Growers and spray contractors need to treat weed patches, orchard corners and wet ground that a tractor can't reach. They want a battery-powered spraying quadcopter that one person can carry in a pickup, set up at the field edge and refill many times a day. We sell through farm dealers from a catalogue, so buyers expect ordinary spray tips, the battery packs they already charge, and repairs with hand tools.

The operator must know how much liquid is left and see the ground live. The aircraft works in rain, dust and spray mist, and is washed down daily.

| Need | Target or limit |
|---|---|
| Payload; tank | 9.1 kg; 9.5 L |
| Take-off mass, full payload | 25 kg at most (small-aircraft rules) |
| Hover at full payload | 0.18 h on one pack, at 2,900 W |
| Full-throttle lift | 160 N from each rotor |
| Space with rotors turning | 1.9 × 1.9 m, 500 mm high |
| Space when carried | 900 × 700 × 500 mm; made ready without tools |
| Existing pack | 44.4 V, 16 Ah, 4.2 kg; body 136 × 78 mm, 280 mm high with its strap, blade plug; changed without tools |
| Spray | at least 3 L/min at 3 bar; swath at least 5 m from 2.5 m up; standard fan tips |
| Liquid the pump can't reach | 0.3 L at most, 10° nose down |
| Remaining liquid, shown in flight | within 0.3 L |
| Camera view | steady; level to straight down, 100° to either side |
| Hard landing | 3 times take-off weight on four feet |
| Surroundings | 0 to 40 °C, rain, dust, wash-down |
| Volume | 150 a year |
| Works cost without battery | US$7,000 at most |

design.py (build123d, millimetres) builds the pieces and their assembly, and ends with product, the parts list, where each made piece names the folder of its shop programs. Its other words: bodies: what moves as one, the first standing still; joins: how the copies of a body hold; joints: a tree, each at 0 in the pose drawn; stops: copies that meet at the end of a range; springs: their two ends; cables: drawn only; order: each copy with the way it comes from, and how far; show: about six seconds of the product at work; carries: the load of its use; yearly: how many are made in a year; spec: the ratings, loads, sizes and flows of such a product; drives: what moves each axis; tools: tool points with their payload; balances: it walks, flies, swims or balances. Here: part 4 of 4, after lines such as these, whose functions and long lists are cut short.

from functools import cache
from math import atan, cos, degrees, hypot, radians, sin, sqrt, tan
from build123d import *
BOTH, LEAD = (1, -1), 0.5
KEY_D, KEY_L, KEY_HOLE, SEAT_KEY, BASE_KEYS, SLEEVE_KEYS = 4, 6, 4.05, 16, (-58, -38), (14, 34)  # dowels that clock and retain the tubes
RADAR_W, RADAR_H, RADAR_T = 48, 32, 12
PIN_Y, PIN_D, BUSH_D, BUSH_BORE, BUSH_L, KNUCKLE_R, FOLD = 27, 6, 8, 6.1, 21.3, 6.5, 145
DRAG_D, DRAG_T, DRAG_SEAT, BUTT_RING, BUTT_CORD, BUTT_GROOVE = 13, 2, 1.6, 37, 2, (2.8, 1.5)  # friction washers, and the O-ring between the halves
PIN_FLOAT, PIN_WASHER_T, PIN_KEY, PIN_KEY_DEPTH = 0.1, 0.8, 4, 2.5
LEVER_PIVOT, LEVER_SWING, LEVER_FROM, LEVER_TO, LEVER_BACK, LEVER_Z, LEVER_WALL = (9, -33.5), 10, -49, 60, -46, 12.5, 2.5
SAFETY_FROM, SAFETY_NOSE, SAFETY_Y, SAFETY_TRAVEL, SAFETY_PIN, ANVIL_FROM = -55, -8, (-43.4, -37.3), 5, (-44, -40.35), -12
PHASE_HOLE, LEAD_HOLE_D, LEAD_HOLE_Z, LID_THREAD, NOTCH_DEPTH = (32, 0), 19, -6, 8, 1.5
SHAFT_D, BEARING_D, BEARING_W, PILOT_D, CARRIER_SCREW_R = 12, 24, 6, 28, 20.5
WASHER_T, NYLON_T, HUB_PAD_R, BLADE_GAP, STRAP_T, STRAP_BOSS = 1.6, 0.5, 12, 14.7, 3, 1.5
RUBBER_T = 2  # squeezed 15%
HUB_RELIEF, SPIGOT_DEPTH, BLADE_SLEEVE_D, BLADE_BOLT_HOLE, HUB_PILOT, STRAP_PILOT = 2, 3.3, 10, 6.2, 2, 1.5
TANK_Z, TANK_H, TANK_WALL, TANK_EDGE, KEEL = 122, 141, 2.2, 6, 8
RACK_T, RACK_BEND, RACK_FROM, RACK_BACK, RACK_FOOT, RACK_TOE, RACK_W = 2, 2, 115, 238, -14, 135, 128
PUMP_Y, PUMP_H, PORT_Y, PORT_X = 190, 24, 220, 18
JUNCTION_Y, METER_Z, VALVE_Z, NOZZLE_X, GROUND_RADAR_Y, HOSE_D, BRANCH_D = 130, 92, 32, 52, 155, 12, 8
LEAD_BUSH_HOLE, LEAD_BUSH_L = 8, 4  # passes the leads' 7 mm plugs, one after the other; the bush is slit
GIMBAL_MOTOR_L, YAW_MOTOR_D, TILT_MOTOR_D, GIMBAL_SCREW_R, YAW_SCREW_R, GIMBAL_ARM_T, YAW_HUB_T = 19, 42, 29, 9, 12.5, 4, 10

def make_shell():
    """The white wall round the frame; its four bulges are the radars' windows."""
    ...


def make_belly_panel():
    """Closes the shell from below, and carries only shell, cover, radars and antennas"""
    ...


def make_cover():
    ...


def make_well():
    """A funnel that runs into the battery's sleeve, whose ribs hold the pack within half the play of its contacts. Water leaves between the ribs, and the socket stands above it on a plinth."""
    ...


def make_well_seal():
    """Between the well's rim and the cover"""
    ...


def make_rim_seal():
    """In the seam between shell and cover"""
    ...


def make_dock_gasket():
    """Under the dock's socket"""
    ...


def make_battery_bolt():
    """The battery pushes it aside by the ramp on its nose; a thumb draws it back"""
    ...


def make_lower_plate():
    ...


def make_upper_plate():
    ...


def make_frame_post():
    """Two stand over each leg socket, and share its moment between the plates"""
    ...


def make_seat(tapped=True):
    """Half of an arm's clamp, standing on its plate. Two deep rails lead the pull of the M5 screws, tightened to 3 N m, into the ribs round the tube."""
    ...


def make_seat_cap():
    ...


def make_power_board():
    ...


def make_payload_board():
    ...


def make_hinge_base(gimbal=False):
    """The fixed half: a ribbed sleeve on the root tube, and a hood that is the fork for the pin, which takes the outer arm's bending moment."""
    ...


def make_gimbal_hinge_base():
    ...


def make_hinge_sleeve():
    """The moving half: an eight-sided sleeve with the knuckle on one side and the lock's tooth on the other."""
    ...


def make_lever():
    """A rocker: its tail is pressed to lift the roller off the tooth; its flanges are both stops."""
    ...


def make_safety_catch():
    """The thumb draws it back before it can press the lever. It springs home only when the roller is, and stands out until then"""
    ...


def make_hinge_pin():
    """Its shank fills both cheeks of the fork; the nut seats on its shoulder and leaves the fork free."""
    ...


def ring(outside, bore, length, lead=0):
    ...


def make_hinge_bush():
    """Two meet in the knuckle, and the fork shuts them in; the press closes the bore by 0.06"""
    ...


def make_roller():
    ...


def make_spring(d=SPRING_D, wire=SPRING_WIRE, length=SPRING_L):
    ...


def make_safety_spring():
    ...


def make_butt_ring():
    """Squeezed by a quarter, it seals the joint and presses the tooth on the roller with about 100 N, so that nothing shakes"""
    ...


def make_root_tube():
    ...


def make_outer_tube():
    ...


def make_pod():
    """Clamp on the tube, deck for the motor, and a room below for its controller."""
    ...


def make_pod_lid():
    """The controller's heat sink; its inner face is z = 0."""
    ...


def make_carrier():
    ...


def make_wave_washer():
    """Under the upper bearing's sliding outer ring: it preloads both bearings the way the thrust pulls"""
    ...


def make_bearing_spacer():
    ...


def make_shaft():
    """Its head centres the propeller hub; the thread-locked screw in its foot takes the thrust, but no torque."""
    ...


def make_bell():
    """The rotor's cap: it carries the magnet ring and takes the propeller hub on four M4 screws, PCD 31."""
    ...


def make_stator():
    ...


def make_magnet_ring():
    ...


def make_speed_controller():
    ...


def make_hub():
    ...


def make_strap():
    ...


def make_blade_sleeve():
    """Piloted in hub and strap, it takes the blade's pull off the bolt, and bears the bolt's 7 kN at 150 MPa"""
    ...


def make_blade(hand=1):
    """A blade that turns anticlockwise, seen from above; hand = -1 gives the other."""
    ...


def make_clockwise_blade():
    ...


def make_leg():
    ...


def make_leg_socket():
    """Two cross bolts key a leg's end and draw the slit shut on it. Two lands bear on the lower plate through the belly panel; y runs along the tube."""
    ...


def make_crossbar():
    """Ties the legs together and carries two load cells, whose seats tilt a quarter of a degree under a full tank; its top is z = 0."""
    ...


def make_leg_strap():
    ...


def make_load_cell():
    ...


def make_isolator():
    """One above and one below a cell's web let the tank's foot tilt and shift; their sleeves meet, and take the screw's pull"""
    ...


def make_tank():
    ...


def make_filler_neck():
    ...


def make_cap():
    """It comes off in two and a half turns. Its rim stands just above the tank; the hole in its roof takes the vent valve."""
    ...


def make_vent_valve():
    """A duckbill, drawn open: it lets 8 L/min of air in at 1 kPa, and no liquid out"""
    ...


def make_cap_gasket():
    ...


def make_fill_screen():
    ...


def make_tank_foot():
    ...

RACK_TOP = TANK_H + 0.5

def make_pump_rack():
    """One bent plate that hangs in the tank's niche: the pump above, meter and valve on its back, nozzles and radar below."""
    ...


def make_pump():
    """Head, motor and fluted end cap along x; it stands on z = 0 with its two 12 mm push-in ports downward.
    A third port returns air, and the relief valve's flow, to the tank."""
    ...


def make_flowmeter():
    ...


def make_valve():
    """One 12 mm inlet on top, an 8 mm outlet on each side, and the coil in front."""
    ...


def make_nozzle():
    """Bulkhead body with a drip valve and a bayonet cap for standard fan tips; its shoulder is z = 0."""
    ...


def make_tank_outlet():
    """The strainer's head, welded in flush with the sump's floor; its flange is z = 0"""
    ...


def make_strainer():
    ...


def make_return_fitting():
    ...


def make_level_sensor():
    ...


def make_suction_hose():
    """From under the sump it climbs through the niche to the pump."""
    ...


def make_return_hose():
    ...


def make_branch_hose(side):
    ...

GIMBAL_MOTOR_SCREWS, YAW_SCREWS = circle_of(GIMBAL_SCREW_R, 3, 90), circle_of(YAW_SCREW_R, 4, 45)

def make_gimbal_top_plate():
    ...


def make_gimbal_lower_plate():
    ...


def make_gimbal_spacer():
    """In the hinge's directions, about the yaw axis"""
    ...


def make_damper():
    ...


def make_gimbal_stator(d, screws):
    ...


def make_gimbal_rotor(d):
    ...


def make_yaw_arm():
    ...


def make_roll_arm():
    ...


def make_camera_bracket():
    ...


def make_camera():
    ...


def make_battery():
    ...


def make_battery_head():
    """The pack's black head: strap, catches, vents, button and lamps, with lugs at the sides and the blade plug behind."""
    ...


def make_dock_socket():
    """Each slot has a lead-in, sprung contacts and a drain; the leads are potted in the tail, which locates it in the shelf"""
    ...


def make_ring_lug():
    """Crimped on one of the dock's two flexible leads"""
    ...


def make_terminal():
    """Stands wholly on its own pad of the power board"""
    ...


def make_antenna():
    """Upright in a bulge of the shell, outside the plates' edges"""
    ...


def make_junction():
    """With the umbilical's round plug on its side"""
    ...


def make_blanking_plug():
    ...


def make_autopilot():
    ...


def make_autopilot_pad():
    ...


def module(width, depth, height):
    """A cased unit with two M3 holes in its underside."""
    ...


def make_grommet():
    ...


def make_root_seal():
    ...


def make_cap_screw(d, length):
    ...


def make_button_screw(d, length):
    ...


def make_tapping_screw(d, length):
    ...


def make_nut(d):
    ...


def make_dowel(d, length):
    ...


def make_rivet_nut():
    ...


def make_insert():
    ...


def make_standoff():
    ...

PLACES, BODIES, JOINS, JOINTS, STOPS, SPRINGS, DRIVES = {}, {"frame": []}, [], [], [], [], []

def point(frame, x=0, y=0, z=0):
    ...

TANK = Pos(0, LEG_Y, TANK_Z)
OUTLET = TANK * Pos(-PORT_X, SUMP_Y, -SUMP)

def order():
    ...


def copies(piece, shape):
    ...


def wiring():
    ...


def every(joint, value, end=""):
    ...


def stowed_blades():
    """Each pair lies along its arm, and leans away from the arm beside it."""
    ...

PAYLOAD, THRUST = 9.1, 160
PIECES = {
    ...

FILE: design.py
    "Cap screw M3x16": {"bought": "ISO4762 M3x16", "finish": "stainless steel"},
    "Cap screw M3x40": {"bought": "ISO4762 M3x40", "finish": "stainless steel"},
    "Cap screw M4x12": {"bought": "ISO4762 M4x12", "finish": "stainless steel"},
    "Cap screw M4x14": {"bought": "ISO4762 M4x14", "finish": "stainless steel"},
    "Cap screw M4x40": {"bought": "ISO4762 M4x40", "finish": "stainless steel"},
    "Cap screw M5x30": {"bought": "ISO4762 M5x30", "finish": "stainless steel"},
    "Cap screw M6x30": {"bought": "ISO4762 M6x30", "finish": "stainless steel"},
    "Button screw M2.5x6": {"bought": "ISO7380 M2.5x6", "finish": "stainless steel"},
    "Button screw M2.5x8": {"bought": "ISO7380 M2.5x8", "finish": "stainless steel"},
    "Button screw M2.5x10": {"bought": "ISO7380 M2.5x10", "finish": "stainless steel"},
    "Button screw M3x6": {"bought": "ISO7380 M3x6", "finish": "stainless steel"},
    "Button screw M3x8": {"bought": "ISO7380 M3x8", "finish": "stainless steel"},
    "Button screw M3x10": {"bought": "ISO7380 M3x10", "finish": "stainless steel"},
    "Button screw M3x12": {"bought": "ISO7380 M3x12", "finish": "stainless steel"},
    "Button screw M4x8": {"bought": "ISO7380 M4x8", "finish": "stainless steel"},
    "Button screw M4x12": {"bought": "ISO7380 M4x12", "finish": "stainless steel"},
    "Button screw M4x16": {"bought": "ISO7380 M4x16", "finish": "stainless steel"},
    "Button screw M4x25": {"bought": "ISO7380 M4x25", "finish": "stainless steel"},
    "Button screw M5x8": {"bought": "ISO7380 M5x8", "finish": "stainless steel"},
    "Button screw M8x12": {"bought": "ISO7380 M8x12", "finish": "stainless steel"},
    "Tapping screw 2.9x9.5": {"bought": "TAPPING 2.9x9.5", "finish": "stainless steel"},
}

if __name__ == "__main__":
    assembly = Compound(children=[
        *copies("Shell", make_shell()),  # Shell
        *copies("Belly panel", make_belly_panel()),  # Belly panel
        *copies("Cover", make_cover()),  # Cover
        *copies("Battery well", make_well()),  # Battery well
        *copies("Battery bolt", make_battery_bolt()),  # Battery bolt
        *copies("Rim seal", make_rim_seal()),  # Rim seal
        *copies("Well seal", make_well_seal()),  # Well seal
        *copies("Dock gasket", make_dock_gasket()),  # Dock gasket
        *copies("Lower plate", make_lower_plate()),  # Lower plate
        *copies("Upper plate", make_upper_plate()),  # Upper plate
        *copies("Frame post", make_frame_post()),  # Frame post
        *copies("Arm seat", make_seat()),  # Arm seat
        *copies("Arm seat cap", make_seat_cap()),  # Arm seat cap
        *copies("Power board", make_power_board()),  # Power board
        *copies("Payload board", make_payload_board()),  # Payload board
        *copies("Autopilot pad", make_autopilot_pad()),  # Autopilot pad
        *copies("Hinge base", make_hinge_base()),  # Hinge base
        *copies("Gimbal hinge base", make_gimbal_hinge_base()),  # Gimbal hinge base
        *copies("Hinge sleeve", make_hinge_sleeve()),  # Hinge sleeve
        *copies("Hinge pin", make_hinge_pin()),  # Hinge pin
        *copies("Hinge bush", make_hinge_bush()),  # Hinge bush
        *copies("Lock lever", make_lever()),  # Lock lever
        *copies("Lock roller", make_roller()),  # Lock roller
        *copies("Latch spring", make_spring()),  # Latch spring
        *copies("Safety catch", make_safety_catch()),  # Safety catch
        *copies("Safety spring", make_safety_spring()),  # Safety spring
        *copies("Motor pod", make_pod()),  # Motor pod
        *copies("Pod lid", make_pod_lid()),  # Pod lid
        *copies("Stator carrier", make_carrier()),  # Stator carrier
        *copies("Bearing spacer", make_bearing_spacer()),  # Bearing spacer
        *copies("Rotor shaft", make_shaft()),  # Rotor shaft
        *copies("Bell", make_bell()),  # Bell
        *copies("Propeller hub", make_hub()),  # Propeller hub
        *copies("Blade strap", make_strap()),  # Blade strap
        *copies("Blade sleeve", make_blade_sleeve()),  # Blade sleeve
        *copies("Anticlockwise blade", make_blade()),  # Anticlockwise blade
        *copies("Clockwise blade", make_clockwise_blade()),  # Clockwise blade
        *copies("Leg", make_leg()),  # Leg
        *copies("Leg socket", make_leg_socket()),  # Leg socket
        *copies("Crossbar", make_crossbar()),  # Crossbar
        *copies("Leg strap", make_leg_strap()),  # Leg strap
        *copies("Tank", make_tank()),  # Tank
        *copies("Filler neck", make_filler_neck()),  # Filler neck
        *copies("Tank cap", make_cap()),  # Tank cap
        *copies("Cap gasket", make_cap_gasket()),  # Cap gasket
        *copies("Tank foot", make_tank_foot()),  # Tank foot
        *copies("Pump rack", make_pump_rack()),  # Pump rack
        *copies("Gimbal spacer", make_gimbal_spacer()),  # Gimbal spacer
        *copies("Gimbal top plate", make_gimbal_top_plate()),  # Gimbal top plate
        *copies("Gimbal lower plate", make_gimbal_lower_plate()),  # Gimbal lower plate
        *copies("Yaw arm", make_yaw_arm()),  # Yaw arm
        *copies("Roll arm", make_roll_arm()),  # Roll arm
        *copies("Camera bracket", make_camera_bracket()),  # Camera bracket
        *copies("Root tube", make_root_tube()),  # Root tube
        *copies("Outer tube", make_outer_tube()),  # Outer tube
        *copies("Stator", make_stator()),  # Stator
        *copies("Magnet ring", make_magnet_ring()),  # Magnet ring
        *copies("Speed controller", make_speed_controller()),  # Speed controller
        *copies("Battery", make_battery()),  # Battery
        *copies("Battery head", make_battery_head()),  # Battery head
        *copies("Dock socket", make_dock_socket()),  # Dock socket
        *copies("Ring lug", make_ring_lug()),  # Ring lug
        *copies("Terminal post", make_terminal()),  # Terminal post
        *copies("Autopilot", make_autopilot()),  # Autopilot
        *copies("Radio", module(56, 36, 16)),  # Radio
        *copies("Antenna", make_antenna()),  # Antenna
        *copies("Satellite receiver", module(50, 50, 14)),  # Satellite receiver
        *copies("Radar", module(RADAR_W, RADAR_T, RADAR_H)),  # Radar
        *copies("Height radar", module(RADAR_W, 30, RADAR_T)),  # Height radar
        *copies("Payload junction", make_junction()),  # Payload junction
        *copies("Load cell", make_load_cell()),  # Load cell
        *copies("Pump", make_pump()),  # Pump
        *copies("Flowmeter", make_flowmeter()),  # Flowmeter
        *copies("Spray valve", make_valve()),  # Spray valve
        *copies("Nozzle", make_nozzle()),  # Nozzle
        *copies("Tank outlet", make_tank_outlet()),  # Tank outlet
        *copies("Strainer", make_strainer()),  # Strainer
        *copies("Return fitting", make_return_fitting()),  # Return fitting
        *copies("Level sensor", make_level_sensor()),  # Level sensor
        *copies("Fill screen", make_fill_screen()),  # Fill screen
        *copies("Suction hose", make_suction_hose()),  # Suction hose
        *copies("Pump hose", ring(HOSE_D, 8, RACK_TOP + RACK_T - 2 - METER_Z - 11)),  # Pump hose
        *copies("Meter hose", ring(HOSE_D, 8, METER_Z - VALVE_Z - 22)),  # Meter hose
        *copies("Short branch hose", make_branch_hose(1)),  # Short branch hose
        *copies("Long branch hose", make_branch_hose(-1)),  # Long branch hose
        *copies("Return hose", make_return_hose()),  # Return hose
        *copies("Yaw motor stator", make_gimbal_stator(YAW_MOTOR_D, YAW_SCREWS)),  # Yaw motor stator

        *copies("Yaw motor rotor", make_gimbal_rotor(YAW_MOTOR_D)),  # Yaw motor rotor
        *copies("Tilt motor stator", make_gimbal_stator(TILT_MOTOR_D, GIMBAL_MOTOR_SCREWS)),  # Tilt motor stator
        *copies("Tilt motor rotor", make_gimbal_rotor(TILT_MOTOR_D)),  # Tilt motor rotor
        *copies("Camera", make_camera()),  # Camera
        *copies("Damper", make_damper()),  # Damper
        *copies("Grommet", make_grommet()),  # Grommet
        *copies("Root seal", make_root_seal()),  # Root seal
        *copies("Cable bush", ring(LEAD_HOLE_D + 0.2, 12.5, 12)),  # Cable bush
        *copies("Lead bush", ring(LEAD_BUSH_HOLE + 0.2, 6, LEAD_BUSH_L)),  # Lead bush
        *copies("Blanking plug", make_blanking_plug()),  # Blanking plug
        *copies("Isolator", make_isolator()),  # Isolator
        *copies("Rubber washer", ring(20, BLADE_SLEEVE_D, RUBBER_T)),  # Rubber washer
        *copies("Friction washer", ring(DRAG_D, PIN_D, DRAG_T)),  # Friction washer
        *copies("Wave washer", make_wave_washer()),  # Wave washer
        *copies("Butt ring", make_butt_ring()),  # Butt ring
        *copies("Vent valve", make_vent_valve()),  # Vent valve
        *copies("Rivet nut", make_rivet_nut()),  # Rivet nut
        *copies("Bearing outer ring", ring(BEARING_D, 16.4, BEARING_W)),  # Bearing outer ring
        *copies("Bearing inner ring", ring(15.8, SHAFT_D, BEARING_W)),  # Bearing inner ring
        *copies("Standoff", make_standoff()),  # Standoff
        *copies("Washer M8", ring(16, 8.4, WASHER_T)),  # Washer M8
        *copies("Nylon washer", ring(20, 10.5, NYLON_T)),  # Nylon washer
        *copies("Lock nut M3", make_nut(3)),  # Lock nut M3
        *copies("Lock nut M4", make_nut(4)),  # Lock nut M4
        *copies("Washer M4", ring(9, 4.3, PIN_WASHER_T)),  # Washer M4
        *copies("Thin nut M12", make_nut(12)),  # Thin nut M12
        *copies("Insert M4", make_insert()),  # Insert M4
        *copies("Dowel 3x24", make_dowel(3, 24)),  # Dowel 3x24
        *copies("Dowel 4x6", make_dowel(KEY_D, KEY_L)),  # Dowel 4x6
        *copies("Dowel 4x24", make_dowel(4, 24)),  # Dowel 4x24
        *copies("Cap screw M3x16", make_cap_screw(3, 16)),  # Cap screw M3x16
        *copies("Cap screw M3x40", make_cap_screw(3, 40)),  # Cap screw M3x40
        *copies("Cap screw M4x12", make_cap_screw(4, 12)),  # Cap screw M4x12
        *copies("Cap screw M4x14", make_cap_screw(4, 14)),  # Cap screw M4x14
        *copies("Cap screw M4x40", make_cap_screw(4, 40)),  # Cap screw M4x40
        *copies("Cap screw M5x30", make_cap_screw(5, 30)),  # Cap screw M5x30
        *copies("Cap screw M6x30", make_cap_screw(6, 30)),  # Cap screw M6x30
        *copies("Button screw M2.5x6", make_button_screw(2.5, 6)),  # Button screw M2.5x6
        *copies("Button screw M2.5x8", make_button_screw(2.5, 8)),  # Button screw M2.5x8
        *copies("Button screw M2.5x10", make_button_screw(2.5, 10)),  # Button screw M2.5x10
        *copies("Button screw M3x6", make_button_screw(3, 6)),  # Button screw M3x6
        *copies("Button screw M3x8", make_button_screw(3, 8)),  # Button screw M3x8
        *copies("Button screw M3x10", make_button_screw(3, 10)),  # Button screw M3x10
        *copies("Button screw M3x12", make_button_screw(3, 12)),  # Button screw M3x12
        *copies("Button screw M4x8", make_button_screw(4, 8)),  # Button screw M4x8
        *copies("Button screw M4x12", make_button_screw(4, 12)),  # Button screw M4x12
        *copies("Button screw M4x16", make_button_screw(4, 16)),  # Button screw M4x16
        *copies("Button screw M4x25", make_button_screw(4, 25)),  # Button screw M4x25
        *copies("Button screw M5x8", make_button_screw(5, 8)),  # Button screw M5x8
        *copies("Button screw M8x12", make_button_screw(8, 12)),  # Button screw M8x12
        *copies("Tapping screw 2.9x9.5", make_tapping_screw(2.9, 9.5)),  # Tapping screw 2.9x9.5
    ])

product = {
    "name": "Spraying quadcopter",
    "yearly": 150,
    "pieces": PIECES,
    "order": order(),
    "bodies": BODIES,
    "joins": JOINS,
    "joints": JOINTS,
    "stops": STOPS,
    "springs": SPRINGS,
    "drives": DRIVES,
    # 44.4 V, 65 A in hover and 250 A peak: battery, dock socket, its two leads to the power board's terminal posts. The plug, on one side of the pack, fits one way only.
    #   The pack's protection board is the main fuse; over CAN it reports current, charge and temperature. Lifting the battery out cuts it; the radio stops the motors.
    #   Each motor: XT60 outlet, 12 AWG pair in the arm, its 80 A speed controller, three phase leads; the autopilot commands it by the grey lead.
    #   Pump, 1.4 A: 2 A fuse, payload board, umbilical, junction box.
    # Five 100 V, 1 A converters on the power board, each behind its own fuse, all behind one 54 V surge diode:
    #   5 V, 0.8 A: autopilot and satellite receiver.
    #   12 V, 0.5 A: the radio alone. It takes the camera's video by Ethernet, and has two antennas outside the plates.
    #   12 V, 0.7 A: front, left, rear and sky radars (CAN).
    #   12 V, 0.7 A: gimbal motors and camera (two leads through the front left arm).
    #   12 V, 0.8 A: payload board, spray valve, right and height radars.
    #   The payload board switches the spray valve, and reads the four load cells (summed in the junction box), flowmeter and float switch on its own 5 V.
    # Foam seals close the cover on shell and well, and a gasket the dock; the boards are varnished.
    "cables": wiring(),
    "balances": True,
    "tools": [{"on": "Tank-1", "at": point(TANK, z=TANK_H / 2), "payload_kg": PAYLOAD}],
    "carries": [{"on": ["Tank-1"], "newtons": round(9.81 * PAYLOAD)}],
    "show": [
        {"move": {**every("rotor", 720), "pitch": 70, "yaw": -50, "roll": 15}, "seconds": 1.3, "steady": True},
        {"move": {**every("rotor", 1440), "pitch": 0, "yaw": 0, "roll": 0}, "seconds": 1.3, "steady": True},
        {"move": {**stowed_blades(), **every("rotor", 1447, "front"), **every("rotor", 1438, "rear"), **every("catch", SAFETY_TRAVEL)}, "seconds": 0.5},
        {"move": every("lever", LEVER_SWING), "seconds": 0.2},
        {"move": {**every("fold", FOLD, "front"), **every("fold", 60, "rear")}, "seconds": 0.9},
        {"move": every("fold", 121, "rear"), "seconds": 0.5},  # nested outside the front arms: 813 wide
        {"move": every("fold", 60, "rear"), "seconds": 0.5},
        {"move": every("fold", 0), "seconds": 0.9},
        {"move": every("lever", 0), "seconds": 0.2},
        {"move": {**every("blade 1", 0), **every("blade 2", 0), **every("rotor", 1440), **every("catch", 0)}, "seconds": 0.5},
    ],
    "spec": {
        "size": [1448, 1448, 432],
        "grams": 15300,
        "volts": 44.4,
        "watts": 2900,
        "run_hours": 0.18,
        "loads": [{"on": f"Propeller hub-{k}", "newtons": THRUST, "way": [0, 0, 1]} for k in range(1, 5)],
        "flows": [{"of": "water", "bar": 3, "in": point(OUTLET), "out": point(TANK, i * NOZZLE_X, PORT_Y, RACK_FOOT - RACK_T - 40), "bore": 1.5} for i in BOTH],
    },
}
